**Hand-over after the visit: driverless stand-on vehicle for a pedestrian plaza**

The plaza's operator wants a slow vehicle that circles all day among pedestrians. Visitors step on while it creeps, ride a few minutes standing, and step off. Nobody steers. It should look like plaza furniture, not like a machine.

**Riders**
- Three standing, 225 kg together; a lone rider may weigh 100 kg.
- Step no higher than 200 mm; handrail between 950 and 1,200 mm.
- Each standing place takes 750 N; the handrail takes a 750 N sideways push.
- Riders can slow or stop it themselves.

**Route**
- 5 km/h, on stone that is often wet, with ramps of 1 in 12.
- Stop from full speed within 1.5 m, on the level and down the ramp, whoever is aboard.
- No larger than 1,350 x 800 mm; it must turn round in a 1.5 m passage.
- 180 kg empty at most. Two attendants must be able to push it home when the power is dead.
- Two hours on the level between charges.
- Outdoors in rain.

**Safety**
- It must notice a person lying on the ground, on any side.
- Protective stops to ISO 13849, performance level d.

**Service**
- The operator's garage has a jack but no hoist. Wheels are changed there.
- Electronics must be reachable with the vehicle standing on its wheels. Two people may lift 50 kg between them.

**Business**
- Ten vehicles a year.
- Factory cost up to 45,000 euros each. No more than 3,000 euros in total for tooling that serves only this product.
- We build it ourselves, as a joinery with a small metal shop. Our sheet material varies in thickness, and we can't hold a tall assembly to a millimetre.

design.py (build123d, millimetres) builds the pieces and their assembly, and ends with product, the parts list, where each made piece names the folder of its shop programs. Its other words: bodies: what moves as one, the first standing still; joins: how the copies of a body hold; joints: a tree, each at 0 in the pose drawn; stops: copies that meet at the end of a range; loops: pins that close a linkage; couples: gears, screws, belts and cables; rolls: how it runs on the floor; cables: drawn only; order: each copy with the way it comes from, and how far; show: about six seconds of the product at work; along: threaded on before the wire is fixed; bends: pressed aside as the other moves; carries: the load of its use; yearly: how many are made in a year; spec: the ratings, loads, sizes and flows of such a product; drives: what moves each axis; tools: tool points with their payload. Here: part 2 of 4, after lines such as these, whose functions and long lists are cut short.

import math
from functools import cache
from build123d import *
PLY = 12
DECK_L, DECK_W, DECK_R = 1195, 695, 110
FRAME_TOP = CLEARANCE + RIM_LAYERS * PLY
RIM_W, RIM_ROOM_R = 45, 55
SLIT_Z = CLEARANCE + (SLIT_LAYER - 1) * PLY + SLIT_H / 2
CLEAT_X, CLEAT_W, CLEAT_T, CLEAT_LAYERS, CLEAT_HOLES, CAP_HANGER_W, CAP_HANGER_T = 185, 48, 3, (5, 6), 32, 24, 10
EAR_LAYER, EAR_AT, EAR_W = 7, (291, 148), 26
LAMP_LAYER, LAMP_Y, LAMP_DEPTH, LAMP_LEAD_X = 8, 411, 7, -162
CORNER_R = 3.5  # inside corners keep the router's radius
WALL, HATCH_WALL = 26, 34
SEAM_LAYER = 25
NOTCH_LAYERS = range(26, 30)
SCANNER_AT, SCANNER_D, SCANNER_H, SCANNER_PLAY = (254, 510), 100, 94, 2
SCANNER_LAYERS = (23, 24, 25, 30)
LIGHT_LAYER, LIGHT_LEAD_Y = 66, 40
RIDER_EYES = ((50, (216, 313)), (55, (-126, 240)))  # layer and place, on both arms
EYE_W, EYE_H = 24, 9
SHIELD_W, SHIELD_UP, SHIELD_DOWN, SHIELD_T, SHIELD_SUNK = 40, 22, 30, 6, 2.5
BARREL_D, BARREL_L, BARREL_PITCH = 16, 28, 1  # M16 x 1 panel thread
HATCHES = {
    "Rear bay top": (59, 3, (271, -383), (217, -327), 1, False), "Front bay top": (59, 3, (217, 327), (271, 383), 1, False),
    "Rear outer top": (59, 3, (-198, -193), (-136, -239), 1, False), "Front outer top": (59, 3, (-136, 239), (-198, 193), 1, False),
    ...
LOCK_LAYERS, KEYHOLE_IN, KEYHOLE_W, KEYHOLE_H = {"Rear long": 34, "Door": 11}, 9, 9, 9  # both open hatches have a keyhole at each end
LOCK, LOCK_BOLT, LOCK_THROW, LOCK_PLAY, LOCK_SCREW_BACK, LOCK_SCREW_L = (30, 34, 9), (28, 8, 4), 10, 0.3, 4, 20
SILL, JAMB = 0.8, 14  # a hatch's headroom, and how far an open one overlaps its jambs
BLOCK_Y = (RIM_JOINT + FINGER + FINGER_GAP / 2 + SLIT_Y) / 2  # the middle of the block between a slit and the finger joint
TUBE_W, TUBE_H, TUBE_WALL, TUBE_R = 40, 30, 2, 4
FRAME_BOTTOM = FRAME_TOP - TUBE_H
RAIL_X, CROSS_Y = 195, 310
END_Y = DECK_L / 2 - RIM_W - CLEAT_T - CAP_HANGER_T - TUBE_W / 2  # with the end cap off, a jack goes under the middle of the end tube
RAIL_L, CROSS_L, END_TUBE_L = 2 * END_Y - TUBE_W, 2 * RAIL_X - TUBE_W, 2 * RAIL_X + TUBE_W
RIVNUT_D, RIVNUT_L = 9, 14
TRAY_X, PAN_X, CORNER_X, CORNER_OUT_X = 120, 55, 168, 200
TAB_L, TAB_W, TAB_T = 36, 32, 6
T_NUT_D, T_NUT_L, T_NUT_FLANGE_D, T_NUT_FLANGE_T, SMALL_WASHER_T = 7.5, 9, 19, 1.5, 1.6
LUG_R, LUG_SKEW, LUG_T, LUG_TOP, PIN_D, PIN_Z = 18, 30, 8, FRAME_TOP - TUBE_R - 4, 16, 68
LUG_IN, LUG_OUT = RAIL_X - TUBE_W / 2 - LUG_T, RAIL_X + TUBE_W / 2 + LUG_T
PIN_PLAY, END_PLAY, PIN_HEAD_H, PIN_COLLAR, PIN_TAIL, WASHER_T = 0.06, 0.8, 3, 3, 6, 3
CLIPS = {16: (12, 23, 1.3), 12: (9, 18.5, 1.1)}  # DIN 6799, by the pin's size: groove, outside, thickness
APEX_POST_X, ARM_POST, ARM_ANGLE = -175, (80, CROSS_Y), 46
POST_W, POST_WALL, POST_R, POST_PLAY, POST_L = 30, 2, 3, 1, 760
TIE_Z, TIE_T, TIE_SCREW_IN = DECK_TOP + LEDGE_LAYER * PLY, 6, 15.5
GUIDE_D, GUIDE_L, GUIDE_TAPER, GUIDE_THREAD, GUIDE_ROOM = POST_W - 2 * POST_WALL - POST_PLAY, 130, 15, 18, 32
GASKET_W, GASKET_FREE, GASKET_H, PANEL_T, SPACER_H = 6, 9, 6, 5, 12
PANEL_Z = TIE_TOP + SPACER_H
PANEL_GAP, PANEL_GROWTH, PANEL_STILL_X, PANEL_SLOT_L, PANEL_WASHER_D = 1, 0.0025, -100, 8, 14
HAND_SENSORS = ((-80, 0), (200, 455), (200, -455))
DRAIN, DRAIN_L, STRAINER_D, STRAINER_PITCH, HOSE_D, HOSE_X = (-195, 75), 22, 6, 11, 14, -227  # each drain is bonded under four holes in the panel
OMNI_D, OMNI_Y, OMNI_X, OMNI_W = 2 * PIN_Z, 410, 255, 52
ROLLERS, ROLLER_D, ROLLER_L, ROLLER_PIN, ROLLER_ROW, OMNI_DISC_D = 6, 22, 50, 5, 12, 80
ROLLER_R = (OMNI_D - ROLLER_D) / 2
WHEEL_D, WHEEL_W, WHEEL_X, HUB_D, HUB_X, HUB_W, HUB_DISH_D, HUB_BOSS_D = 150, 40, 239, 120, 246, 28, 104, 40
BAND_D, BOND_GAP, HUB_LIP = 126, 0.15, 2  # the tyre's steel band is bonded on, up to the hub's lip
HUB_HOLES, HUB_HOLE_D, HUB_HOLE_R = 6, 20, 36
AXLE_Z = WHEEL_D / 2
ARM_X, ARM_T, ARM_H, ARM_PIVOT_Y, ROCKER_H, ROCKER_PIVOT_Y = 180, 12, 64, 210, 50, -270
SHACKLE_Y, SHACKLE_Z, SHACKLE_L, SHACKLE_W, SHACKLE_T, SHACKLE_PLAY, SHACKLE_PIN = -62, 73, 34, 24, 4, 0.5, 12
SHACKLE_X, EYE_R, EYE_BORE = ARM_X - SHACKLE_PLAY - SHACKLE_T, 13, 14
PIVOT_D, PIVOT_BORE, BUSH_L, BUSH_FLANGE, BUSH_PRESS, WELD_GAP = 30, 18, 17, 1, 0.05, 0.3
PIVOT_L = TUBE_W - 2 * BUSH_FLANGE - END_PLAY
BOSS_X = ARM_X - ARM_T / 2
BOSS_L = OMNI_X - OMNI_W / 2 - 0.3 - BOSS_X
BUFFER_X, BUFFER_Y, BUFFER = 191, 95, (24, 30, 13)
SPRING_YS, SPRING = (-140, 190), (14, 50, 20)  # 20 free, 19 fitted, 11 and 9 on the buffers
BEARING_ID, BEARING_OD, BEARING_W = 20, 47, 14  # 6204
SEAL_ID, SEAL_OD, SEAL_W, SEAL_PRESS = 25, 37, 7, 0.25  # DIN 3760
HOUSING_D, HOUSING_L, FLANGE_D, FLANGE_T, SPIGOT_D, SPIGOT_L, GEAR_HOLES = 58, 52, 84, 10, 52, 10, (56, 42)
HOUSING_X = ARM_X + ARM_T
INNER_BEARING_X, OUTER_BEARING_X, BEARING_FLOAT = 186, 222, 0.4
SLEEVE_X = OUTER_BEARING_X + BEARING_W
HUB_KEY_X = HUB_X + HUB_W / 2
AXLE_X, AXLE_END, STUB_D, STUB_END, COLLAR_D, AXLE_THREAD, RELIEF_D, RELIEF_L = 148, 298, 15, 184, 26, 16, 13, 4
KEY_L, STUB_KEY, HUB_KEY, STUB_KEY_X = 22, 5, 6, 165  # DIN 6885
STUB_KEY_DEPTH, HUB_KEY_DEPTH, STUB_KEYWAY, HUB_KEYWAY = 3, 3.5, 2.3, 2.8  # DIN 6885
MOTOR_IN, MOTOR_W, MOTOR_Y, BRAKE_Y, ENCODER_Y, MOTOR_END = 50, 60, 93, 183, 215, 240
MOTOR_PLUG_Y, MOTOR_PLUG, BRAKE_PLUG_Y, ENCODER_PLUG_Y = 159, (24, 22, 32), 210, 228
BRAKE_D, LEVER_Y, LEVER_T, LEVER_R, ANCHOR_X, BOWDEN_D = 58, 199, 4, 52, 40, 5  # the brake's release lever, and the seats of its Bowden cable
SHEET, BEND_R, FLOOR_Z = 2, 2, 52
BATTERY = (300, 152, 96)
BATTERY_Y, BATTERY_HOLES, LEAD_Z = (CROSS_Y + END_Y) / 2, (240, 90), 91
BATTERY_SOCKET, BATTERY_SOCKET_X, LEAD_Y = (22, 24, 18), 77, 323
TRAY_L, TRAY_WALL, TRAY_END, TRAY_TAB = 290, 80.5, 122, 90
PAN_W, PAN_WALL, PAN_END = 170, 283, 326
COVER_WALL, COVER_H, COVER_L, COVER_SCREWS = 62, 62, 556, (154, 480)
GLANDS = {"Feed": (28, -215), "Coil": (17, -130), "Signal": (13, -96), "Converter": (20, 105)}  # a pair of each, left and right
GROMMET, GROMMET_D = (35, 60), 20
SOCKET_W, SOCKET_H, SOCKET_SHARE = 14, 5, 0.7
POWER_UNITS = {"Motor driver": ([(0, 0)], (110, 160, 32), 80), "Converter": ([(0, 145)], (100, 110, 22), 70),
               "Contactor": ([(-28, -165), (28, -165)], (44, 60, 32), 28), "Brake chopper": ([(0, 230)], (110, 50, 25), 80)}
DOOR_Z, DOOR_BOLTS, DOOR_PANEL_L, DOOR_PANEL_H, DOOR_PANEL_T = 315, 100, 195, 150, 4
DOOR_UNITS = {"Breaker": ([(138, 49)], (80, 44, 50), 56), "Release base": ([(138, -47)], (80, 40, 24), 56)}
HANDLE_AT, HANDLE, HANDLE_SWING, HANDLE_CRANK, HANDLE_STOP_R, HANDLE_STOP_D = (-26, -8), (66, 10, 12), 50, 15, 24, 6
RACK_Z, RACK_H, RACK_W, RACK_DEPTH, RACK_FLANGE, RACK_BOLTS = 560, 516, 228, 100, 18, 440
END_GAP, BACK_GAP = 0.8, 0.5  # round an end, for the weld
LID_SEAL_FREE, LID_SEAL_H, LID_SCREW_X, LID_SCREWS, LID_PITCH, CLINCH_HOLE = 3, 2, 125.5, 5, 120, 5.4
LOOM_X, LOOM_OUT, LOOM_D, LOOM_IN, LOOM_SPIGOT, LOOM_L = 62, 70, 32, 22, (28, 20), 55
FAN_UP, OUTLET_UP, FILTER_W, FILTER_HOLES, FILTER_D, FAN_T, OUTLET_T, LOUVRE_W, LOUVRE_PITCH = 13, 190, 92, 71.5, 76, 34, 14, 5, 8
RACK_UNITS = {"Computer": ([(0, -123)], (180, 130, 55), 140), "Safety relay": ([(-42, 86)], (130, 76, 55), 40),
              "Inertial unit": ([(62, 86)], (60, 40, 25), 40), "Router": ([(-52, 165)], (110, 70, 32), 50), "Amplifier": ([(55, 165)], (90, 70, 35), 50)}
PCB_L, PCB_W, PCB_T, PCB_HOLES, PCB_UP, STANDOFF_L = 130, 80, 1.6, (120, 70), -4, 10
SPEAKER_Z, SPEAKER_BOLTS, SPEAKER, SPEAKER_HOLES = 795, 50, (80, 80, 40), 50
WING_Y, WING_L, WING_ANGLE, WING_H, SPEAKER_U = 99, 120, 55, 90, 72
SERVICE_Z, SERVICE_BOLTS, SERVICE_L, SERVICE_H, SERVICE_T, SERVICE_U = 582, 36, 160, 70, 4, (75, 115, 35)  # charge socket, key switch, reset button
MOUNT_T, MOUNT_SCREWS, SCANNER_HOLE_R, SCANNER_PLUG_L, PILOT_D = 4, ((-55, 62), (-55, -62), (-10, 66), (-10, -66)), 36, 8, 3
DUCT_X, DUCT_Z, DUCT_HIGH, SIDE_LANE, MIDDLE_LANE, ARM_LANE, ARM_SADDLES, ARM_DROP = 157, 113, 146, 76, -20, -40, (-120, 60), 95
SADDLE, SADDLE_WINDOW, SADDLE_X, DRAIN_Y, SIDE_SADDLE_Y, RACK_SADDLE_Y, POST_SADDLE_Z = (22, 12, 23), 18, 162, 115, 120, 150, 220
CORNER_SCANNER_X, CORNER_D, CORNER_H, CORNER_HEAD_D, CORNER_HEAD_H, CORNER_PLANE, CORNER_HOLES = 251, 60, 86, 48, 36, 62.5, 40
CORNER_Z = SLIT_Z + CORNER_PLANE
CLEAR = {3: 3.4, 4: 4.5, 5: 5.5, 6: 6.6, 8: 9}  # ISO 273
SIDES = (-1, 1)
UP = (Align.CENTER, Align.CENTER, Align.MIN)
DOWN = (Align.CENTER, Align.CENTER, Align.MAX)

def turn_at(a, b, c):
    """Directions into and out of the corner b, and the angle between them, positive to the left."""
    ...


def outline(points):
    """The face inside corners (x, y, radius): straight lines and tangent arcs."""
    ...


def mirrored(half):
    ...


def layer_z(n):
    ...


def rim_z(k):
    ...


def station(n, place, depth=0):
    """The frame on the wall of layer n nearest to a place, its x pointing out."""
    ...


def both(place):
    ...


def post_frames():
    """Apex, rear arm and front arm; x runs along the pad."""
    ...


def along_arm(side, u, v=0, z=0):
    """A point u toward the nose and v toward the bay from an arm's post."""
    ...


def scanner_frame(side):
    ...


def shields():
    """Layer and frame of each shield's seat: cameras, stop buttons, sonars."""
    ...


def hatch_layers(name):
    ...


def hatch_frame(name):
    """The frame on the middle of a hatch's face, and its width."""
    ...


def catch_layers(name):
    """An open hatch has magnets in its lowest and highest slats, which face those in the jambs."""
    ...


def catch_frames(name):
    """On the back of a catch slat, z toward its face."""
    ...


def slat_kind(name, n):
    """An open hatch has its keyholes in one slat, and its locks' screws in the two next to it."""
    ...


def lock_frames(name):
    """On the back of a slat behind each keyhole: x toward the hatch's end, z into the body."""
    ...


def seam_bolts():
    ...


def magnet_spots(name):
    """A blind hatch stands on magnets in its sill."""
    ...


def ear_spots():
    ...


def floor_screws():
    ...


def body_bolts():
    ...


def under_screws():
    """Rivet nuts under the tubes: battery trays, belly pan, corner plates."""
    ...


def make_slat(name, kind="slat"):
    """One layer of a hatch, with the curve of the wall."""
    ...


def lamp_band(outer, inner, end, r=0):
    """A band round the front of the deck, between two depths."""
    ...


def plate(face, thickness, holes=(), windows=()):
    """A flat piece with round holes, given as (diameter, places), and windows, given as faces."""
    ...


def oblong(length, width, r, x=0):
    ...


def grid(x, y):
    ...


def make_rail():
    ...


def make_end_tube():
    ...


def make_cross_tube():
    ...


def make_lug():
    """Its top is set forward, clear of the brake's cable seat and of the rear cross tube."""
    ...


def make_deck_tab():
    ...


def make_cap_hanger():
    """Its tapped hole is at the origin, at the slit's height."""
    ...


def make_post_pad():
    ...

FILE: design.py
def guide_profile():
    """z = 0 on the face that bears on the top tie; the pin hangs down into its post."""
    return [(0, -GUIDE_L), (GUIDE_D - 10, -GUIDE_L), (GUIDE_D, GUIDE_TAPER - GUIDE_L), (GUIDE_D, -0.5), (GUIDE_D - 1, 0), (0, 0)]


def make_guide_pin():
    with BuildPart() as pin:
        add(turned(guide_profile()))
        add(turned([(0, 0), (8, 0), (8, -GUIDE_THREAD), (6.8, -GUIDE_THREAD), (6.8, -GUIDE_THREAD - 4), (0, -GUIDE_THREAD - 6)]), mode=Mode.SUBTRACT)  # M8
    return pin.part


# ================================================================ running gear
def turned(profile):
    """A solid of revolution about z from (diameter, z) points."""
    with BuildPart() as piece:
        with BuildSketch(Plane.XZ):
            add(outline([(d / 2, z, 0) for d, z in profile]))
        revolve(axis=Axis.Z)
    return piece.part


def bush_profile(bore, outside, length, c=0.5):
    return [(bore + 2 * c, 0), (outside - 2 * c, 0), (outside, c), (outside, length - c), (outside - 2 * c, length), (bore + 2 * c, length), (bore, length - c), (bore, c)]


def eye(end):
    """The shackle's upper (1) or lower (-1) pin, as (y, z)."""
    return SHACKLE_Y, SHACKLE_Z + end * SHACKLE_L / 2


def make_swing_arm():
    """Seen from the right, with the axle at the origin: the eye behind it; the pivot and the front wheel ahead."""
    half, heel, nose, pins = ARM_H / 2, -FLANGE_D / 2, OMNI_Y + ROCKER_H / 2, PIN_Z - AXLE_Z
    x, y = eye(1)[0], eye(1)[1] - AXLE_Z
    face = outline([(heel, -half, 4), (nose, -half, ROCKER_H / 2 - 1), (nose, half, 5), (heel + 12, half, 20), (x - EYE_R, y + EYE_R, EYE_R - 1), (x - EYE_R, y - EYE_R, EYE_R - 1), (heel, y - EYE_R, 5)])
    return plate(face, ARM_T, [(SPIGOT_D + 0.3, [(0, 0)]), (CLEAR[6], grid(*GEAR_HOLES)), (PIVOT_D + WELD_GAP, [(ARM_PIVOT_Y, pins), (OMNI_Y, pins)]), (EYE_BORE, [(x, y)])])


def make_rear_rocker():
    """Seen from the right, with the pivot at the origin: the rear wheel behind it, the eye ahead."""
    half, wheel = ROCKER_H / 2, -OMNI_Y - ROCKER_PIVOT_Y
    x, y = eye(-1)[0] - ROCKER_PIVOT_Y, eye(-1)[1] - PIN_Z
    face = outline([(wheel - half, -half, half - 1), (x + EYE_R, -half, EYE_R - 1), (x + EYE_R, y + EYE_R, EYE_R - 1), (x - 3 * EYE_R, y + EYE_R, 60), (ROCKER_H, half, 100), (wheel - half, half, half - 1)])
    return plate(face, ARM_T, [(PIVOT_D + WELD_GAP, [(0, 0), (wheel, 0)]), (EYE_BORE, [(x, y)])])


def make_shackle_plate():
    with BuildPart() as link:
        with BuildSketch():
            SlotCenterToCenter(SHACKLE_L, SHACKLE_W, rotation=90)
            with Locations(*both((0, SHACKLE_L / 2))):
                Circle(SHACKLE_PIN / 2, mode=Mode.SUBTRACT)
        extrude(amount=SHACKLE_T)
    return link.part


def make_pivot_tube():
    return turned(bush_profile(PIVOT_BORE, PIVOT_D, PIVOT_L))


def make_wheel_boss():
    return turned(bush_profile(PIN_D, PIVOT_D, BOSS_L))


def pin_profile(grip, size=PIN_D):
    """A headed pin, z = 0 under its head, with a groove for a DIN 6799 clip."""
    root, _, clip = CLIPS[size]
    d, head, near, far, end = size - PIN_PLAY, size + 2 * PIN_COLLAR, grip + END_PLAY, grip + END_PLAY + clip + 0.2, grip + PIN_TAIL
    return [(0, -PIN_HEAD_H), (head - 1, -PIN_HEAD_H), (head, 0.5 - PIN_HEAD_H), (head, 0), (d, 0), (d, near), (root, near), (root, far), (d, far), (d, end - 1), (d - 2, end), (0, end)]


PIVOT_GRIP, OMNI_GRIP, SHACKLE_GRIP = LUG_OUT - LUG_IN, OMNI_X + OMNI_W / 2 + WASHER_T - BOSS_X, ARM_T + 2 * (SHACKLE_PLAY + SHACKLE_T)


def make_pivot_pin():
    return turned(pin_profile(PIVOT_GRIP))


def make_wheel_pin():
    return turned(pin_profile(OMNI_GRIP))


def make_shackle_pin():
    return turned(pin_profile(SHACKLE_GRIP, SHACKLE_PIN))


def housing_profile():
    """z = 0 on the face that bears on the arm; H7 seats for two 6204 bearings and the seal."""
    seat = SLEEVE_X - HOUSING_X
    return [(BEARING_OD + 1, -SPIGOT_L), (SPIGOT_D - 1, -SPIGOT_L), (SPIGOT_D, 0.5 - SPIGOT_L), (SPIGOT_D, 0), (FLANGE_D, 0), (FLANGE_D, FLANGE_T), (HOUSING_D, FLANGE_T), (HOUSING_D, HOUSING_L - 1),
            (HOUSING_D - 2, HOUSING_L), (SEAL_OD + 1, HOUSING_L), (SEAL_OD, HOUSING_L - 0.5), (SEAL_OD, seat), (BEARING_OD, seat), (BEARING_OD, 0.5 - SPIGOT_L)]


def make_bearing_housing():
    with BuildPart() as housing:
        add(turned(housing_profile()))
        Box(2 * FLANGE_D, ARM_H, 4 * HOUSING_L, mode=Mode.INTERSECT)
        with Locations(*grid(*GEAR_HOLES)):
            Hole(CLEAR[6] / 2)
    return housing.part


def axle_profile():
    """From the gearbox's end: keyed stub, two k6 seats with a collar between, wheel seat, M16 thread."""
    stub, seat, slip, relief = STUB_D - 0.02, BEARING_ID + 0.01, BEARING_ID - 0.02, HUB_X + HUB_W - 1
    steps = [(0, AXLE_X), (stub - 2, AXLE_X), (stub, AXLE_X + 1), (stub, STUB_END), (seat - 1, STUB_END), (seat, STUB_END + 0.5), (seat, INNER_BEARING_X + BEARING_W), (COLLAR_D, INNER_BEARING_X + BEARING_W),
             (COLLAR_D, OUTER_BEARING_X), (seat, OUTER_BEARING_X), (seat, SLEEVE_X - 0.5), (slip, SLEEVE_X), (slip, relief - 0.5), (slip - 1, relief), (RELIEF_D, relief), (RELIEF_D, relief + RELIEF_L),
             (AXLE_THREAD, relief + RELIEF_L), (AXLE_THREAD, AXLE_END - 1.5), (AXLE_THREAD - 3, AXLE_END), (0, AXLE_END)]
    return [(d, x - AXLE_X) for d, x in steps]


def keyways():
    """Width, place along the axle, and height of the floor above the axis."""
    return [(STUB_KEY, STUB_KEY_X - AXLE_X, STUB_D / 2 - STUB_KEY_DEPTH), (HUB_KEY, HUB_KEY_X - AXLE_X, BEARING_ID / 2 - HUB_KEY_DEPTH)]


def make_axle():
    with BuildPart() as axle:
        add(turned(axle_profile()))
        for width, z, floor in keyways():
            with BuildSketch(Plane((0, floor, z), x_dir=(0, 0, 1), z_dir=(0, 1, 0))):
                SlotOverall(KEY_L, width)
            extrude(amount=width, mode=Mode.SUBTRACT)
    return axle.part


def make_seal_sleeve():
    return turned(bush_profile(BEARING_ID + 0.02, SEAL_ID, HUB_X - SLEEVE_X, 0.3))


def hub_profile():
    """z = 0 in the middle of the tyre; the dish reaches back over the bearing housing."""
    rim, web, boss, seat = WHEEL_W / 2, HUB_X - WHEEL_X, HUB_X + HUB_W - WHEEL_X, HUB_D - BOND_GAP
    return [(BEARING_ID, web + 0.5), (BEARING_ID + 1, web), (HUB_DISH_D, web), (HUB_DISH_D, -rim), (seat - 2, -rim), (seat, 1 - rim), (seat, rim),
            (HUB_D + 2 * HUB_LIP, rim), (HUB_D + 2 * HUB_LIP, rim + HUB_LIP), (HUB_BOSS_D + 4, rim + HUB_LIP), (HUB_BOSS_D, rim + HUB_LIP + 2), (HUB_BOSS_D, boss - 1),
            (HUB_BOSS_D - 2, boss), (BEARING_ID + 1, boss), (BEARING_ID, boss - 0.5)]


def hub_holes():
    return [(HUB_HOLE_R * math.cos(2 * math.pi * k / HUB_HOLES), HUB_HOLE_R * math.sin(2 * math.pi * k / HUB_HOLES)) for k in range(HUB_HOLES)]


def make_wheel_hub():
    with BuildPart() as hub:
        add(turned(hub_profile()))
        Box(BEARING_ID / 2 + HUB_KEYWAY, HUB_KEY, HUB_D, align=(Align.MIN, Align.CENTER, Align.CENTER), mode=Mode.SUBTRACT)
        with Locations(*hub_holes()):
            Hole(HUB_HOLE_D / 2)
    return hub.part


# ================================================================ trays and brackets
def folded(path, width):
    """Sheet along a middle line of (x, z) corners, with real bends, centred on y."""
    sides = {1: [], -1: []}
    for k, corner in enumerate(path):
        before = path[k - 1] if k else tuple(2 * a - b for a, b in zip(corner, path[1]))
        after = path[k + 1] if k + 1 < len(path) else tuple(2 * a - b for a, b in zip(corner, path[-2]))
        u, w, angle = turn_at(before, corner, after)
        for side, points in sides.items():
            tip = Vector(*corner) + Vector(0, 0, side).cross(u + w).normalized() * SHEET / 2 / math.cos(angle / 2)
            points.append((tip.X, tip.Y, 0 if abs(angle) < 1e-6 else BEND_R + SHEET * (angle * side < 0)))
    with BuildPart() as sheet:
        with BuildSketch(Plane.XZ):
            add(outline(sides[1] + sides[-1][::-1]))
        extrude(amount=width / 2, both=True)
    return sheet.part


def hat(wall, end, rise):
    return [(-end, rise + SHEET / 2), (-wall, rise + SHEET / 2), (-wall, SHEET / 2), (wall, SHEET / 2), (wall, rise + SHEET / 2), (end, rise + SHEET / 2)]


HANG = FRAME_BOTTOM - SHEET - FLOOR_Z
TRAY_PATH, PAN_PATH, COVER_PATH = hat(TRAY_WALL, TRAY_END, HANG), hat(PAN_WALL, PAN_END, HANG), hat(COVER_WALL, PAN_W / 2, COVER_H - SHEET)
LID_W, END_DEPTH = RACK_W + SHEET + 2 * RACK_FLANGE, RACK_DEPTH - SHEET - BACK_GAP
RACK_PATH, END_PATH = hat(RACK_W / 2, LID_W / 2, RACK_DEPTH - SHEET), hat((END_DEPTH - SHEET) / 2, END_DEPTH, RACK_FLANGE - SHEET / 2)[1:-1]
WING_TIP = (WING_Y + WING_L * math.cos(math.radians(WING_ANGLE)), SHEET / 2 + WING_L * math.sin(math.radians(WING_ANGLE)))

CORNER_RISER, CORNER_FOOT = END_TUBE_L / 2 + BEND_R + SHEET / 2 - CORNER_SCANNER_X, FRAME_BOTTOM - SHEET / 2 - CORNER_Z
CORNER_PATH = [(CORNER_X - 11 - CORNER_SCANNER_X, CORNER_FOOT), (CORNER_RISER, CORNER_FOOT), (CORNER_RISER, SHEET / 2), (CORNER_D / 2, SHEET / 2)]
WING_PATH = [(-WING_TIP[0], WING_TIP[1]), (-WING_Y, SHEET / 2), (WING_Y, SHEET / 2), WING_TIP]


def unit_holes(units):
    return [(x + side * span / 2, y) for places, _, span in units.values() for x, y in places for side in SIDES]


def make_battery_tray():
    with BuildPart() as tray:
        add(folded(TRAY_PATH, TRAY_L))
        with BuildSketch():
            with Locations(*((side * TRAY_END, 0) for side in SIDES)):
                RectangleRounded(TRAY_END, 2 * TRAY_TAB, 6)
            with Locations(*grid(END_Y - CROSS_Y, 2 * TRAY_X), *grid(*BATTERY_HOLES[::-1])):
                Circle(CLEAR[6] / 2)
        extrude(amount=2 * HANG, mode=Mode.SUBTRACT)
    return tray.part


def make_belly_pan():
    with BuildPart() as pan:
        add(folded(PAN_PATH, PAN_W))
        with Locations(*grid(2 * CROSS_Y, 2 * PAN_X)):
            Hole(CLEAR[6] / 2)
        with Locations(*((y, -x) for x, y in unit_holes(POWER_UNITS) + grid(*COVER_SCREWS))):
            Hole(CLEAR[4] / 2)
    return pan.part


def left_and_right(*places):
    return [(side * x, y) for x, y in places for side in SIDES]


def make_power_cover():
    """Lies on its top, as it leaves the brake."""
    with BuildPart() as cover:
        add(folded(COVER_PATH, COVER_L))
        for d, places in ((CLEAR[4], grid(*COVER_SCREWS)), (16.4, left_and_right(*GLANDS.values())), (GROMMET_D, left_and_right(GROMMET))):
            with Locations(*((x, -y) for x, y in places)):
                Hole(d / 2)
    return cover.part


def standoff_spots():
    return [(x, y + PCB_UP) for x, y in grid(*PCB_HOLES)]


def lid_screws():
    return left_and_right(*((LID_SCREW_X, LID_PITCH * (k - (LID_SCREWS - 1) / 2)) for k in range(LID_SCREWS)))


def make_rack():
    with BuildPart() as rack:
        add(folded(RACK_PATH, RACK_H))
        for d, places in ((CLEAR[6], both((0, RACK_BOLTS / 2))), (CLEAR[4], unit_holes(RACK_UNITS)), (4.2, standoff_spots()), (CLINCH_HOLE, lid_screws())):
            with Locations(*places):
                Hole(d / 2)
    return rack.part


def make_rack_end():
    """x runs toward the lid; two loom sockets, and the aerial or the vent between them."""
    x = LOOM_OUT - RACK_DEPTH + END_DEPTH / 2
    with BuildPart() as end:
        add(folded(END_PATH, RACK_W - SHEET - 2 * END_GAP))
        for d, places in ((LOOM_D + 0.4, both((x, LOOM_X))), (BARREL_D + 0.4, [(x, 0)])):
            with Locations(*places):
                Hole(d / 2)
    return end.part


def filter_spots():
    """The fan, then the two outlets."""
    return [(0, FAN_UP), *both((0, OUTLET_UP))]


def filter_screws():
    return [(x + a, y + b) for x, y in filter_spots() for a, b in grid(FILTER_HOLES, FILTER_HOLES)]


def make_rack_lid():
    return plate(oblong(LID_W, RACK_H, 3), SHEET, [(CLEAR[4], lid_screws() + filter_screws()), (FILTER_D, filter_spots())])


def wing_frame(side):
    """On a wing's outer face, where its speaker sits, z toward the wall."""
    return Rot(0, 0, 90 - 90 * side) * Pos(WING_Y, 0, SHEET / 2) * Rot(0, 180 - WING_ANGLE, 0) * Pos(-SPEAKER_U, 0, SHEET / 2)


def make_speaker_bracket():
    with BuildPart() as bracket:
        add(folded(WING_PATH, WING_H))
        with Locations(*both((0, SPEAKER_BOLTS / 2))):
            Hole(CLEAR[6] / 2)
        with Locations(*(wing_frame(side) * Pos(end * SPEAKER_HOLES / 2, 0) for side in SIDES for end in SIDES)):
            Cylinder(CLEAR[4] / 2, 3 * SHEET, mode=Mode.SUBTRACT)
    return bracket.part


def make_service_panel():
    return plate(oblong(SERVICE_L, SERVICE_H, 6, SERVICE_L / 2 - POST_W / 2), SERVICE_T, [(CLEAR[6], both((0, SERVICE_BOLTS / 2))), (BARREL_D + 0.4, [(u, 0) for u in SERVICE_U])])


def make_door_panel():
    return plate(oblong(DOOR_PANEL_L, DOOR_PANEL_H, 6, DOOR_PANEL_L / 2 - POST_W / 2), DOOR_PANEL_T, [(CLEAR[6], both((0, DOOR_BOLTS / 2))), (CLEAR[4], unit_holes(DOOR_UNITS))])


def scanner_holes():
    return [(SCANNER_HOLE_R * math.cos(2 * math.pi * k / 3), SCANNER_HOLE_R * math.sin(2 * math.pi * k / 3)) for k in range(3)]


def make_scanner_mount():
    """The scanner is bolted flat on it, and so lies parallel to the layers without being set."""
    with BuildPart() as mount:
        add(plate(outline(mirrored([(-66, 74, 10), (0, 76, 10), (46, 20, 15)])), MOUNT_T, [(CLEAR[5], scanner_holes()), (24, [(0, 0)])]))
        with Locations(*(Pos(x, y) * Rot(180, 0, 0) for x, y in MOUNT_SCREWS)):
            CounterSinkHole(CLEAR[4] / 2, 4, counter_sink_angle=90)
    return mount.part


def make_corner_plate():
    """The scanner hangs at the origin; the plate steps down from there to the end tube's underside."""
    with BuildPart() as corner:
        add(folded(CORNER_PATH, TUBE_W))
        with Locations(*((x - CORNER_SCANNER_X, 0) for x in (CORNER_X, CORNER_OUT_X))):
            Hole(CLEAR[6] / 2)
        with Locations(*((side * CORNER_HOLES / 2, 0) for side in SIDES)):
            Hole(CLEAR[3] / 2)
    return corner.part


def make_interface_board():
    return plate(oblong(PCB_L, PCB_W, 2), PCB_T, [(3.2, grid(*PCB_HOLES))])


# ================================================================ bought parts
def ring(bore, outside, length, z=0):
    return turned([(bore, z), (outside, z), (outside, z + length), (bore, z + length)])


def screw(kind, d, length):
    """ISO 4762 cap, ISO 7380 button, or a wood screw."""
    head, high = {"cap": ({6: 10, 8: 13}.get(d), d), "button": ({3: 5.7, 4: 7.6, 5: 9.5, 6: 10.5, 8: 14}[d], 0.55 * d), "wood": (2 * d, 0)}[kind]
    tip = [(0, -length), (0.3, -length), (d, 1.2 * d - length)] if kind == "wood" else [(0, -length), (0.8 * d, -length), (d, 0.1 * d - length)]
    crown = {"cap": [(d, 0), (head, 0), (head, 0.9 * high), (0.9 * head, high)], "button": [(d, 0), (head, 0), (head, 0.15 * high), (0.8 * head, 0.65 * high), (0.45 * head, high)]}.get(kind, [(d, (d - head) / 2), (head, 0)])
    with BuildPart() as piece:
        add(turned([*tip, *crown, (0, high)]))
        with BuildSketch(Plane.XY.offset(high)):
            RegularPolygon(0.3 * d, 6, major_radius=False)
        extrude(amount=-0.4 * d, mode=Mode.SUBTRACT)
    return piece.part


def nut(d, flats, high, collar=0):
    with BuildPart() as piece:
        with BuildSketch():
            RegularPolygon(flats / 2, 6, major_radius=False)
        extrude(amount=high)
        if collar:
            Cylinder(0.46 * flats, collar, align=UP)
        Hole(d / 2)
    return piece.part


def make_seam_bolt():
    with BuildPart() as bolt:
        with BuildSketch():
            RegularPolygon(5, 6, major_radius=False)
        extrude(amount=4)
        add(turned([(0, -40), (4.8, -40), (6, -39.4), (6, 0), (0, 0)]))
    return bolt.part


def make_thumb_screw():
    """Its knurl is left off"""
    return turned([(0, -10), (3.2, -10), (4, -9.6), (4, 0), (8, 0), (8, 6), (16, 6), (16, 9), (15, 9.5), (0, 9.5)])


def make_t_nut():
    """Its four prongs are left off"""
    end = -T_NUT_FLANGE_T - T_NUT_L
    return turned([(6, 0), (T_NUT_FLANGE_D, 0), (T_NUT_FLANGE_D, -T_NUT_FLANGE_T), (T_NUT_D, -T_NUT_FLANGE_T), (T_NUT_D, end), (6, end)])


def make_panel_spacer():
    with BuildPart() as spacer:
        with BuildSketch():
            RegularPolygon(3.5, 6, major_radius=False)
        extrude(amount=SPACER_H)
        Cylinder(2, TIE_T, align=DOWN)
        with Locations((0, 0, SPACER_H)):
            Hole(2, 9)
    return spacer.part


def make_panel_screw():
    """z = 0 under its captive sealing washer."""
    with BuildPart() as sealed:
        with Locations((0, 0, 1)):
            add(screw("button", 4, 12))
        Cylinder(PANEL_WASHER_D / 2, 1, align=UP)
    return sealed.part


def make_pad(size):
    """A buffer or a cellular spring, hanging from z = 0."""
    with BuildPart() as pad:
        Box(*size, align=DOWN)
    return pad.part


# A lock's keyhole is at the origin, on the face that lies on the hatch; its bolt is thrown along x.
LOCK_FRONT, LOCK_TAIL = KEYHOLE_IN - 1, (4, 14, LOCK_BOLT[2])
LOCK_BOLT_BACK = LOCK_FRONT + LOCK_THROW - LOCK_BOLT[0]
ALONG = (Align.MIN, Align.CENTER, Align.CENTER)


def lock_screws():
    return both((-LOCK_SCREW_BACK, PLY))


def make_lock_case():
    """Its levers are left out"""
    with BuildPart() as case:
        with BuildSketch():
            add(oblong(*LOCK[:2], 2, LOCK_FRONT - LOCK[0] / 2))
        extrude(amount=LOCK[2])
        with BuildSketch():
            SlotOverall(KEYHOLE_H + 3, 4, rotation=90)
        extrude(amount=1.5, mode=Mode.SUBTRACT)
        with Locations((LOCK_BOLT_BACK - LOCK_THROW, 0, LOCK[2] / 2)):
            Box(LOCK_THROW + LOCK_TAIL[0], LOCK_TAIL[1] + 0.2, LOCK_TAIL[2] + 0.2, align=ALONG, mode=Mode.SUBTRACT)
            Box(LOCK[0], LOCK_BOLT[1] + 0.2, LOCK_BOLT[2] + 0.2, align=ALONG, mode=Mode.SUBTRACT)
        with Locations(*((x, y, LOCK[2]) for x, y in lock_screws())):
            CounterSinkHole(CLEAR[3] / 2, 3, counter_sink_angle=90)
    return case.part


def make_lock_bolt():
    with BuildPart() as bolt:
        with Locations((LOCK_BOLT_BACK, 0, LOCK[2] / 2)):
            Box(*LOCK_BOLT, align=ALONG)
            Box(*LOCK_TAIL, align=ALONG)
    return bolt.part


def make_filter(thick, hub=False):
    """A louvred housing, for the fan with the hub of its motor; the mat and the blades are left out"""
    with BuildPart() as housing:
        with BuildSketch():
            RectangleRounded(FILTER_W, FILTER_W, 6)
        extrude(amount=thick)
        with BuildSketch():
            Circle(FILTER_D / 2)
            if hub:
                Circle(16, mode=Mode.SUBTRACT)
        extrude(amount=thick - 3, mode=Mode.SUBTRACT)
        with BuildSketch(Plane.XY.offset(thick)):
            with GridLocations(0, LOUVRE_PITCH, 1, FILTER_D // LOUVRE_PITCH):
                Rectangle(FILTER_D, LOUVRE_W)
        extrude(amount=-3, mode=Mode.SUBTRACT)
        with Locations(*grid(FILTER_HOLES, FILTER_HOLES)):
            Cylinder(2, 9, align=UP, mode=Mode.SUBTRACT)
    return housing.part


def make_saddle():
    """Stands on z = 0; the cables run along y."""
    with BuildPart() as saddle:
        Box(*SADDLE, align=UP)
        with Locations((0, 0, 3)):
            Box(SADDLE_WINDOW, 2 * SADDLE[1], SADDLE_WINDOW, align=UP, mode=Mode.SUBTRACT)
    return saddle.part


def make_drain():
    """A funnel with a hose tail; z = 0 on the flange that is bonded to the panel."""
    return turned([(10, -DRAIN_L), (HOSE_D, -DRAIN_L), (HOSE_D, -11), (25, -3), (34, -3), (34, 0), (23, 0), (10, -10)])


def make_grommet():
    return turned([(16, -5), (GROMMET_D - 1, -5), (GROMMET_D + 2, -3), (GROMMET_D + 2, -SHEET), (GROMMET_D, -SHEET), (GROMMET_D, 0), (GROMMET_D + 4, 0), (GROMMET_D + 4, 2), (16, 2)])


def make_clinch_nut():
    return turned([(4, -0.9), (CLINCH_HOLE, -0.9), (CLINCH_HOLE, 0), (7.9, 0), (7.9, 2), (4, 2)])


def make_lid_seal():
    return plate(oblong(LID_W - 1, RACK_H - 1, 3), LID_SEAL_FREE, [(CLEAR[4], lid_screws())], [oblong(RACK_W + 4 * SHEET, RACK_H - 2 * RACK_FLANGE + 4 * SHEET, 3)])


def make_loom_socket():
    """z = 0 on the face that seals on the box."""
    d, end = LOOM_SPIGOT
    return turned([(0, -LOOM_IN), (LOOM_D - 1.5, -LOOM_IN), (LOOM_D, 0.75 - LOOM_IN), (LOOM_D, 0), (40, 0), (40, 4), (d, 4), (d, end - 0.75), (d - 1.5, end), (0, end)])


def make_loom_plug():
    """Its coupling ring is drawn in one with its body"""
    d, end = LOOM_SPIGOT
    return turned([(d, 7), (36, 7), (36, end + 5), (30, end + 7), (30, LOOM_L - 10), (24, LOOM_L), (0, LOOM_L), (0, end), (d, end)])


def make_clip(size):
    root, outside, thick = CLIPS[size]
    with BuildPart() as clip:
        add(ring(root, outside, thick))
        Box(outside, 0.84 * root, 3 * thick, align=(Align.MIN, Align.CENTER, Align.CENTER), mode=Mode.SUBTRACT)
    return clip.part


def make_key(width):
    with BuildPart() as key:
        with BuildSketch():
            SlotOverall(KEY_L, width)
        extrude(amount=width)
    return key.part


def make_gland():
    return turned([(10, -8), (16, -8), (16, 0), (21, 0), (21, 3.5), (15, 3.5), (15, 5.5), (21, 5.5), (21, 19), (15, 25), (10, 25)])


def barrel_unit(front):
    """A panel-mounted unit with an M16 x 1 barrel; front is its shape above the panel."""
    return turned([(0, -BARREL_L), (BARREL_D - 1, -BARREL_L), (BARREL_D, 0.5 - BARREL_L), (BARREL_D, 0), *front])


def boxed_unit(size, span, fins=False, socket=True):
    """A cased unit on two M4 holes, with a keyed socket on its top."""
    length, width, high = size
    with BuildPart() as unit:
        with BuildSketch():
            RectangleRounded(length, width, 3)
        extrude(amount=high)
        if fins:
            with Locations(*((0, side * y, high) for y in range(18, width // 2 - 4, 8) for side in SIDES)):
                Box(2 * length, 4, 5, align=DOWN, mode=Mode.SUBTRACT)
        if socket:
            with Locations((0, 0, high)):
                Box(SOCKET_SHARE * length, SOCKET_W, SOCKET_H, align=UP)
        with Locations(*((side * span / 2, 0) for side in SIDES)):
            Cylinder(2, 9, align=UP, mode=Mode.SUBTRACT)
    return unit.part


def make_breaker():
    """Its sealed terminals are at the end toward the post."""
    _, size, span = DOOR_UNITS["Breaker"]
    with BuildPart() as breaker:
        add(boxed_unit(size, span, socket=False))
        with Locations((-16, 0, size[2])):  # the lever
            Box(24, 10, 8, align=UP)
        with Locations((18, 0, size[2])):  # three blade fuses under their caps
            with GridLocations(9, 0, 3, 1):
                Box(6, 20, 6, align=UP)
    return breaker.part


def make_release_base():
    """With the handle's pivot and its two stops, the seat of both Bowden cables, and the key's barrel."""
    _, size, span = DOOR_UNITS["Release base"]
    aside = math.degrees(math.asin((HANDLE[1] + HANDLE_STOP_D) / 2 / HANDLE_STOP_R))
    with BuildPart() as base:
        add(boxed_unit(size, span, socket=False))
        with Locations((*HANDLE_AT, size[2])):
            Cylinder(4, HANDLE[2] + 0.4, align=UP)
            with Locations(*(Rot(0, 0, angle) * Pos(HANDLE_STOP_R, 0) for angle in (-aside, HANDLE_SWING + aside))):
                Cylinder(HANDLE_STOP_D / 2, HANDLE[2], align=UP)
            with Locations((0, 0, HANDLE[2] + 0.4)):
                Cylinder(6, 2, align=UP)
        with Locations((HANDLE_AT[0] + HANDLE_CRANK, -size[1] / 2, size[2])):
            Box(8, 4, HANDLE[2] + 2, align=(Align.CENTER, Align.MIN, Align.MIN))
            with Locations(*((0, 0, 0.2 + HANDLE[2] * (2 + side) / 4) for side in SIDES)):
                Cylinder(BOWDEN_D / 2 + 0.1, 8, rotation=(90, 0, 0), mode=Mode.SUBTRACT)
        with Locations((26, 9, size[2])):
            Cylinder(8, 2, align=DOWN, mode=Mode.SUBTRACT)
    return base.part


def make_release_handle():
    with BuildPart() as handle:
        Cylinder(9, HANDLE[2], align=UP)
        Box(*HANDLE, align=(Align.MIN, Align.CENTER, Align.MIN))
        with Locations((HANDLE[0] - HANDLE[1] / 2, 0)):
            Cylinder(8, 32, align=UP)
        Hole(4.05)
    return handle.part


def make_battery():
    with BuildPart() as battery:
        with BuildSketch():
            RectangleRounded(*BATTERY[:2], 8)
        extrude(amount=BATTERY[2])
        with Locations((BATTERY_SOCKET_X, -BATTERY[1] / 2, LEAD_Z - FLOOR_Z - SHEET)):
            Box(*BATTERY_SOCKET, align=(Align.CENTER, Align.MAX, Align.CENTER))
        with Locations(*grid(*BATTERY_HOLES)):
            Cylinder(3, 13, align=UP, mode=Mode.SUBTRACT)
    return battery.part


def make_speaker():
    with BuildPart() as speaker:
        with BuildSketch():
            RectangleRounded(*SPEAKER[:2], 10)
        extrude(amount=SPEAKER[2])
        with Locations((-SPEAKER[0] / 2, 0, SPEAKER[2] / 2)):
            Box(2 * SOCKET_H, SOCKET_W, SOCKET_W)
        with Locations((0, 0, SPEAKER[2])):
            Cone(10, 34, 10, align=DOWN, mode=Mode.SUBTRACT)
        with Locations(*((side * SPEAKER_HOLES / 2, 0) for side in SIDES)):
            Cylinder(2, 9, align=UP, mode=Mode.SUBTRACT)
    return speaker.part


def make_scanner():
    window = [layer_z(n) - layer_z(SCANNER_LAYERS[0]) for n in (NOTCH_LAYERS[0], NOTCH_LAYERS[-1] + 1)]
    low, high = window[0] + 4, window[1] - 2
    with BuildPart() as scanner:
        add(turned([(0, 0), (SCANNER_D, 0), (SCANNER_D, low), (SCANNER_D - 2, low + 1), (SCANNER_D - 2, high), (SCANNER_D, high + 1), (SCANNER_D, SCANNER_H - 3), (SCANNER_D - 6, SCANNER_H), (0, SCANNER_H)]))
        Cylinder(9, SCANNER_PLUG_L, align=DOWN)
        with Locations(*scanner_holes()):
            Cylinder(2.5, 12, align=UP, mode=Mode.SUBTRACT)
    return scanner.part


def make_corner_scanner():
    neck = CORNER_HEAD_H - CORNER_H
    with BuildPart() as scanner:
        add(turned([(0, 0), (CORNER_D, 0), (CORNER_D, neck + 2), (CORNER_D - 4, neck), (CORNER_HEAD_D, neck), (CORNER_HEAD_D - 4, -CORNER_H), (0, -CORNER_H)]))
        with Locations(*((side * CORNER_HOLES / 2, 0) for side in SIDES)):
            Cylinder(1.5, 9, align=DOWN, mode=Mode.SUBTRACT)
        with Locations((-CORNER_D / 2, 0, DUCT_Z - CORNER_Z)):
            Box(2 * SOCKET_H, 12, 12)
    return scanner.part


def make_rider_sensor():
    with BuildPart() as sensor:
        Box(WALL - 4, EYE_W - 0.4, EYE_H - 0.2, align=(Align.MAX, Align.CENTER, Align.MIN))
    return sensor.part


def band(outer, inner, high):
    with BuildPart() as strip:
        with BuildSketch():
            add(outline(outer))
            add(outline(inner), mode=Mode.SUBTRACT)
        extrude(amount=high)
    return strip.part


def make_deck_light():
    with BuildPart() as strip:
        extrude(lamp_band(1, LAMP_DEPTH, LAMP_Y + CORNER_R), PLY - 2)
    return strip.part


def roller_frames():
    """Each roller's frame on the omni wheel, z along its pin; one of them is lowest."""
    return [Rot(0, 0, 360 * (k + (row > 0) / 2) / ROLLERS - 90) * Pos(ROLLER_R, 0, -row * ROLLER_ROW) * Rot(-90, 0, 0) for row in SIDES for k in range(ROLLERS)]


def make_omni_hub():
    """Its two ball bearings are drawn as a plain bore"""
    half, spread = ROLLER_L / 2 + 0.3, math.pi / ROLLERS
    root, tip = (half - 3 * math.cos(spread)) / math.sin(spread), ROLLER_R + 8
    wide = (tip * math.sin(spread) - half) / math.cos(spread)
    spoke = outline(mirrored([(OMNI_DISC_D / 2 - 4, 3, 0), (root + 6 / math.tan(spread), 3, 0), (tip, wide, 0)]))
    with BuildPart() as hub:
        Cylinder(OMNI_DISC_D / 2, OMNI_W - 6)
        Cylinder(16, OMNI_W)
        for row in SIDES:
            with BuildSketch(Plane.XY.offset(-row * ROLLER_ROW)):
                with PolarLocations(0, ROLLERS, 180 * (1 + (row > 0)) / ROLLERS - 90):
                    add(spoke)
            extrude(amount=5, both=True)
        with Locations(*roller_frames()):
            Cylinder(ROLLER_PIN / 2, ROLLER_L + 4)
        Hole(PIN_D / 2)
    return hub.part


def make_omni_roller():
    half, bore = ROLLER_L / 2, ROLLER_PIN / 2 + 0.05
    end = math.sqrt((OMNI_D / 2) ** 2 - half ** 2) - ROLLER_R
    with BuildPart() as roller:
        with BuildSketch(Plane.XZ):
            with BuildLine():
                Polyline((end, -half), (bore, -half), (bore, half), (end, half))
                ThreePointArc((end, half), (ROLLER_D / 2, 0), (end, -half))
            make_face()
        revolve(axis=Axis.Z)
    return roller.part


def make_tyre():
    with BuildPart() as tyre:
        with BuildSketch(Plane.XZ):
            add(outline(mirrored([(BAND_D / 2, WHEEL_W / 2, 0), (WHEEL_D / 2, WHEEL_W / 2, 6)])))
        revolve(axis=Axis.Z)
    return tyre.part


# The gearmotor's output axis is z, with z = 0 on its mounting face; its motor lies along x.
MOTOR_AXIS = Pos(0, 0, -MOTOR_IN) * Rot(0, 90, 0)


def make_gearbox_case():
    with BuildPart() as case:
        with BuildSketch():
            RectangleRounded(72, ARM_H, 4)
        extrude(amount=-MOTOR_IN - 35)
        Cylinder(BEARING_OD / 2 - 0.01, INNER_BEARING_X - ARM_X - BEARING_FLOAT, align=UP)
        with Locations(MOTOR_AXIS):
            Cylinder(MOTOR_W / 2, MOTOR_Y, align=UP)
            Cylinder(10.5, MOTOR_Y, align=UP, mode=Mode.SUBTRACT)
        add(turned([(0, -39.5), (54, -39.5), (54, -32.8), (30.1, -32.8), (30.1, -0.8), (34, -0.8), (34, 10), (0, 10)]), mode=Mode.SUBTRACT)
        with Locations(*grid(*GEAR_HOLES)):
            Cylinder(3, 16, align=DOWN, mode=Mode.SUBTRACT)
    return case.part


def make_gearbox_output():
    with BuildPart() as output:
        add(turned([(0, -39), (52, -39), (52, -33), (30, -33), (30, -1), (STUB_D, -1), (STUB_D, -34), (0, -34)]))
        Box(STUB_KEY, STUB_D / 2 + STUB_KEYWAY, 32, align=(Align.CENTER, Align.MIN, Align.MAX), mode=Mode.SUBTRACT)
    return output.part


def make_motor_stator():
    with BuildPart() as stator:
        with BuildSketch(Plane.XY.offset(MOTOR_Y)):
            RectangleRounded(MOTOR_W, MOTOR_W, 9)
        extrude(amount=BRAKE_Y - MOTOR_Y)
        with Locations((0, MOTOR_W / 2, MOTOR_PLUG_Y)):
            Box(*MOTOR_PLUG, align=(Align.CENTER, Align.MIN, Align.CENTER))
        add(turned([(0, MOTOR_Y), (14.1, MOTOR_Y), (14.1, MOTOR_Y + 11.8), (33, MOTOR_Y + 11.8), (33, BRAKE_Y - 11.8), (10.1, BRAKE_Y - 11.8), (10.1, BRAKE_Y), (0, BRAKE_Y)]), mode=Mode.SUBTRACT)
    return stator.part


def make_motor_rotor():
    return turned([(0, 14), (20, 14), (20, 28), (14, 28), (14, MOTOR_Y + 12), (32, MOTOR_Y + 12), (32, BRAKE_Y - 12), (10, BRAKE_Y - 12), (10, MOTOR_END - 8), (0, MOTOR_END - 8)])


def make_brake():
    """A Bowden cable may be seated on either side of its release lever."""
    with BuildPart() as brake:
        add(turned([(48, BRAKE_Y), (BRAKE_D, BRAKE_Y), (BRAKE_D, ENCODER_Y), (12, ENCODER_Y), (12, BRAKE_Y + 8.5), (48, BRAKE_Y + 8.5)]))
        with Locations((0, 22, LEVER_Y - LEVER_T / 2 - 0.2)):
            Box(2 * ANCHOR_X, LEVER_R - 16, 3, align=(Align.CENTER, Align.MIN, Align.MAX))
        with Locations(*((side * (ANCHOR_X - 2), LEVER_R, LEVER_Y) for side in SIDES)):
            Box(4, 12, 10)
            Cylinder(BOWDEN_D / 2 + 0.1, 4, rotation=(0, 90, 0), mode=Mode.SUBTRACT)
        with Locations((0, MOTOR_W / 2, BRAKE_PLUG_Y)):
            Box(10, 2 * SOCKET_H, 10)
    return brake.part


def make_brake_lever():
    """Turned either way, its cam lifts the brake off."""
    with BuildPart() as lever:
        with BuildSketch(Plane.XY.offset(LEVER_Y - LEVER_T / 2)):
            Circle(BRAKE_D / 2 + 2.5)
            Rectangle(8, LEVER_R + 5, align=(Align.CENTER, Align.MIN))
            Circle(BRAKE_D / 2 + 0.05, mode=Mode.SUBTRACT)
        extrude(amount=LEVER_T)
    return lever.part


def make_encoder():
    """Two sockets: one for the driver, one for the safety relay."""
    with BuildPart() as encoder:
        add(turned([(40, ENCODER_Y), (52, ENCODER_Y), (52, MOTOR_END - 2), (48, MOTOR_END), (0, MOTOR_END), (0, MOTOR_END - 6), (40, MOTOR_END - 6)]))
        with Locations((0, MOTOR_W / 2 - 4, ENCODER_PLUG_Y)):
            Box(22, 2 * SOCKET_H + 8, 10)
    return encoder.part


# ================================================================ places
def facing(frame, z):
    """Upright on a wall frame at height z, with its z pointing out."""
    return frame * Pos(0, 0, z) * Plane.YZ.location


def outboard(x, y, z):
    """Upright, with its z along +x."""
    return Pos(x, y, z) * Plane.YZ.location


def sideways(side, y, z):
    """Upright on the centre plane, with its z pointing out to the right (1) or the left (-1)."""
    return Pos(0, y, z) * Rot(0, 0, 90 - 90 * side) * Plane.YZ.location


def lengthwise(side, x, thick, y, z):
    """For a flat piece that points forward on both sides, its inner face x from the centre plane."""
    return outboard(x if side > 0 else -x - thick, y, z)


def outlet(end, x):
    """On the rack's lower (-1) or upper (1) end, with its z pointing out."""
    return RACK * Pos(x, end * RACK_H / 2, LOOM_OUT) * Rot(-90 * end, 0, 0)


HALVES, RIGHT_LEFT = (Location(), Rot(0, 0, 180)), (1, -1)
FLIP = Rot(180, 0, 0)
POSTS = post_frames()
PIVOT_YS = (ARM_PIVOT_Y, ROCKER_PIVOT_Y)
LUG_PLACES = [lengthwise(side, x, LUG_T, y, PIN_Z) for side in RIGHT_LEFT for y in PIVOT_YS for x in (LUG_IN, LUG_OUT - LUG_T)]
# One of each for the right arm, the right rocker, the left arm and the left rocker.
OMNIS = [sideways(side, y, PIN_Z) for side in RIGHT_LEFT for y in (OMNI_Y, -OMNI_Y)]
PIVOTS = [sideways(side, y, PIN_Z) for side in RIGHT_LEFT for y in PIVOT_YS]
SHACKLES = [sideways(side, *eye(end)) for side in RIGHT_LEFT for end in (1, -1)]
AXLES = [sideways(side, 0, AXLE_Z) for side in RIGHT_LEFT]
GEARBOXES = [axle * Pos(0, 0, ARM_X) * half for axle, half in zip(AXLES, HALVES)]  # both motors point forward
MOTORS = [gearbox * MOTOR_AXIS * half for gearbox, half in zip(GEARBOXES, HALVES)]
SHIELDS = [facing(frame, layer_z(n + 1)) for n, frame in shields()]
EYES = [station(n, spot, 5) * Pos(0, 0, layer_z(n + 1) - EYE_H) for n, place in RIDER_EYES for spot in both(place)]
MOUNTS = [scanner_frame(side) * Pos(0, 0, layer_z(SCANNER_LAYERS[0]) - MOUNT_T) for side in SIDES]
CORNERS = [half * Pos(CORNER_SCANNER_X, side * END_Y, CORNER_Z) for half in HALVES for side in SIDES]
CLEATS = [half * Pos(side * CLEAT_X, DECK_L / 2 - RIM_W, SLIT_Z) * Plane.XZ.location for half in HALVES for side in SIDES]  # z points inward
BLOCKS = [half * turn for half in HALVES for turn in (Location(), HALVES[1] * Pos(0, -2 * BLOCK_Y))]
EARS = [Pos(x, y, rim_z(EAR_LAYER)) * FLIP for x, y in ear_spots()]
SEAM_SEATS = [Pos(spot.X, spot.Y, layer_z(SEAM_LAYER + 2)) for spot in seam_bolts()]
LOCKS = [(name, hatch_frame(name)[0] * Pos(0, 0, layer_z(n) - SILL) * frame) for name, n in LOCK_LAYERS.items() for frame in lock_frames(name)]
BATTERIES = [half * Pos(0, BATTERY_Y, FLOOR_Z + SHEET) for half in HALVES]
PAN_FLOOR = Pos(0, 0, FLOOR_Z + SHEET)
COVER_TOP = FLOOR_Z + SHEET + COVER_H
GLAND_PLACES = [Pos(x, y, COVER_TOP) for x, y in left_and_right(*GLANDS.values())]
RACK = outboard(APEX_POST_X + POST_W / 2, 0, RACK_Z)
RACK_ENDS = [RACK * Location(Plane((0, end * RACK_H / 2, RACK_DEPTH - END_DEPTH / 2), x_dir=(0, 0, 1), z_dir=(0, -end, 0))) for end in SIDES]
LID = RACK * Pos(0, 0, RACK_DEPTH + LID_SEAL_H)

LOOMS = [outlet(end, side * LOOM_X) for end in SIDES for side in SIDES]  # the chassis' rear and front looms, then the body's
WINGS = outboard(APEX_POST_X - POST_W / 2 - SHEET, 0, SPEAKER_Z)
SERVICE, DOOR = (POSTS[1] * HALVES[1] * Pos(0, -POST_W / 2, z) * Plane.XZ.location for z in (SERVICE_Z, DOOR_Z))
BREAKER, RELEASE = (DOOR * Pos(*places[0], DOOR_PANEL_T) for places, _, _ in DOOR_UNITS.values())
HANDLE_PLACE = RELEASE * Pos(*HANDLE_AT, DOOR_UNITS["Release base"][1][2] + 0.2)
POST_NUTS = [frame * Pos(0, side * span / 2) for frame, span in ((RACK, RACK_BOLTS), (WINGS * Pos(0, 0, SHEET) * FLIP, SPEAKER_BOLTS), (SERVICE, SERVICE_BOLTS), (DOOR, DOOR_BOLTS)) for side in SIDES]
POST_GRIPS, NUT_POSTS = [SHEET] * 4 + [SERVICE_T] * 2 + [DOOR_PANEL_T] * 2, (1, 1, 1, 1, 2, 2, 2, 2)
BARRELS = [*(frame * Pos(0, 0, SHIELD_T) for frame in SHIELDS), *(Pos(x, y, PANEL_Z + PANEL_T) for x, y in HAND_SENSORS), *(SERVICE * Pos(u, 0, SERVICE_T) for u in SERVICE_U), *(outlet(end, 0) for end in SIDES)]
BARREL_GRIPS = [SHIELD_T] * len(SHIELDS) + [PANEL_T] * len(HAND_SENSORS) + [SERVICE_T] * len(SERVICE_U) + [SHEET] * 2
CHARGE_SOCKET, KEY_SWITCH, RESET_BUTTON, VENT, AERIAL = BARRELS[-5:]
UNIT_SCREWS = [*(Pos(x, y, FLOOR_Z) * FLIP for x, y in unit_holes(POWER_UNITS)), *(RACK * Pos(x, y) * FLIP for x, y in unit_holes(RACK_UNITS)),
               *(WINGS * wing_frame(side) * Pos(end * SPEAKER_HOLES / 2, 0, -SHEET) * FLIP for side in SIDES for end in SIDES)]
# Each pair of magnets: its hatch, the layers of the fixed one and of the hatch's, and the face where they meet, z toward the hatch's.
MAGNETS = [*((name, n - 1, n, hatch_frame(name)[0] * Pos(*spot, layer_z(n) - SILL)) for name, (n, *_) in HATCHES.items() for spot in magnet_spots(name)),
           *((name, n, n, hatch_frame(name)[0] * Pos(0, 0, layer_z(n) - SILL) * frame) for name in HATCHES for n in catch_layers(name) for frame in catch_frames(name))]
TRAY_SPOTS, PAN_SPOTS, CORNER_SPOTS = under_screws()
HANGERS = TRAY_SPOTS + PAN_SPOTS + CORNER_SPOTS
# Each saddle with the piece that it sticks to.
SADDLES = [*((f"Cross tube-{1 + (y > 0)}", Pos(x, y, FRAME_BOTTOM) * FLIP) for x, y in grid(2 * SADDLE_X, 2 * CROSS_Y)), ("Cross tube-3", Pos(MIDDLE_LANE, 0, FRAME_TOP)),
           *(("Rail-2", Location(Plane((-RAIL_X - TUBE_W / 2, side * DRAIN_Y, FRAME_TOP - TUBE_H / 2), x_dir=(0, 1, 0), z_dir=(-1, 0, 0)))) for side in SIDES),
           *(("Power cover-1", Pos(COVER_WALL + SHEET / 2, side * SIDE_SADDLE_Y, LEAD_Z) * Rot(0, 90, 0)) for side in SIDES),
           *((f"Post-{k + 1}", POSTS[k] * Location(Plane((0, side * POST_W / 2, POST_SADDLE_Z), x_dir=(0, 0, 1), z_dir=(0, side, 0)))) for k, side in enumerate(SIDES, 1)),
           *(("Rack-1", RACK * Pos(x, y, LOOM_OUT) * Rot(0, math.copysign(90, x), 0)) for x, y in grid(RACK_W + SHEET, 2 * RACK_SADDLE_Y)),
           *((f"Layer {LIGHT_LAYER}-1", Pos(along_arm(side, u, ARM_LANE, layer_z(LIGHT_LAYER))) * Rot(0, 0, side * ARM_ANGLE - 90) * FLIP) for side in SIDES for u in ARM_SADDLES)]


def up(z):
    return Pos(0, 0, z)


def slats(name, kind="slat"):
    return [hatch_frame(name)[0] * up(layer_z(n) - SILL) * make_slat(name, kind) for n in hatch_layers(name) if slat_kind(name, n) == kind]


def cased(name, units, base, fins=False):
    places, size, span = units[name]
    unit = boxed_unit(size, span, fins)
    return [base * Pos(x, y) * unit for x, y in places]


def copies(piece, places):
    return [place * piece for place in places]


if __name__ == "__main__":
    assembly = Compound(children=[
        *copies(make_rail(), [half * Pos(RAIL_X, 0, FRAME_TOP - TUBE_H / 2) * Rot(0, 0, 90) for half in HALVES]),  # Rail
        *copies(make_end_tube(), [Pos(0, side * END_Y, FRAME_TOP - TUBE_H / 2) for side in SIDES]),  # End tube
        *copies(make_cross_tube(), [Pos(0, y, FRAME_TOP - TUBE_H / 2) for y in (-CROSS_Y, CROSS_Y, 0)]),  # Cross tube
        *copies(make_lug(), LUG_PLACES),  # Lug
        *copies(make_deck_tab(), [Pos(x, y, FRAME_TOP - TAB_T) for x, y in floor_screws() + body_bolts()]),  # Deck tab
        *copies(make_cap_hanger(), [frame * up(CLEAT_T) for frame in CLEATS]),  # Cap hanger
        *copies(make_post_pad(), [frame * up(FRAME_TOP) for frame in POSTS]),  # Post pad
        *copies(ring(6, RIVNUT_D, RIVNUT_L), [Pos(x, y, FRAME_BOTTOM) for x, y in HANGERS] + [frame * up(-RIVNUT_L) for frame in POST_NUTS]),  # Rivet nut
        *copies(make_pad(BUFFER), [Pos(side * BUFFER_X, ARM_PIVOT_Y + end * BUFFER_Y, FRAME_BOTTOM) for side in RIGHT_LEFT for end in SIDES]),  # Buffer
        *copies(make_pad(SPRING), [Pos(side * (ARM_X + ARM_T / 2), ARM_PIVOT_Y + y, FRAME_BOTTOM) for side in RIGHT_LEFT for y in SPRING_YS]),  # Arm spring
        *copies(make_saddle(), [frame for _, frame in SADDLES]),  # Cable saddle

        *copies(make_omni_hub(), [wheel * up(OMNI_X) for wheel in OMNIS]),  # Omni hub
        *copies(make_omni_roller(), [wheel * up(OMNI_X) * frame for wheel in OMNIS for frame in roller_frames()]),  # Omni roller
        *copies(make_wheel_pin(), [wheel * up(BOSS_X) for wheel in OMNIS]),  # Wheel pin
        *copies(ring(17, 30, WASHER_T), [wheel * up(OMNI_X + OMNI_W / 2 + END_PLAY / 2) for wheel in OMNIS]),  # Wheel washer
        *copies(make_pivot_pin(), [pivot * up(LUG_OUT + END_PLAY / 2) * FLIP for pivot in PIVOTS]),  # Pivot pin
        *copies(make_clip(PIN_D), [pin * up(x) * Rot(0, 0, 90) for pins, x in ((OMNIS, BOSS_X + OMNI_GRIP + END_PLAY + 0.1), (PIVOTS, LUG_IN - END_PLAY / 2 - CLIPS[PIN_D][2])) for pin in pins]),  # Clip

        *copies(make_swing_arm(), [lengthwise(side, ARM_X, ARM_T, 0, AXLE_Z) for side in RIGHT_LEFT]),  # Swing arm
        *copies(make_rear_rocker(), [lengthwise(side, ARM_X, ARM_T, ROCKER_PIVOT_Y, PIN_Z) for side in RIGHT_LEFT]),  # Rear rocker
        *copies(make_wheel_boss(), [wheel * up(BOSS_X) for wheel in OMNIS]),  # Wheel boss
        *copies(make_pivot_tube(), [pivot * up(RAIL_X - PIVOT_L / 2) for pivot in PIVOTS]),  # Pivot tube
        *copies(turned([(PIN_D, -BUSH_L), (PIVOT_BORE + BUSH_PRESS, -BUSH_L), (PIVOT_BORE + BUSH_PRESS, 0), (24, 0), (24, BUSH_FLANGE), (PIN_D, BUSH_FLANGE)]), [pivot * up(RAIL_X) * end * up(PIVOT_L / 2) for pivot in PIVOTS for end in (FLIP, Location())]),  # Bush
        *copies(ring(SHACKLE_PIN, EYE_BORE + BUSH_PRESS, ARM_T), [pin * up(ARM_X) for pin in SHACKLES]),  # Eye bush
        *copies(make_shackle_plate(), [sideways(side, SHACKLE_Y, SHACKLE_Z) * up(x) for side in RIGHT_LEFT for x in (SHACKLE_X, SHACKLE_X + SHACKLE_GRIP - SHACKLE_T)]),  # Shackle plate
        *copies(make_shackle_pin(), [pin * up(SHACKLE_X - END_PLAY / 2) for pin in SHACKLES]),  # Shackle pin
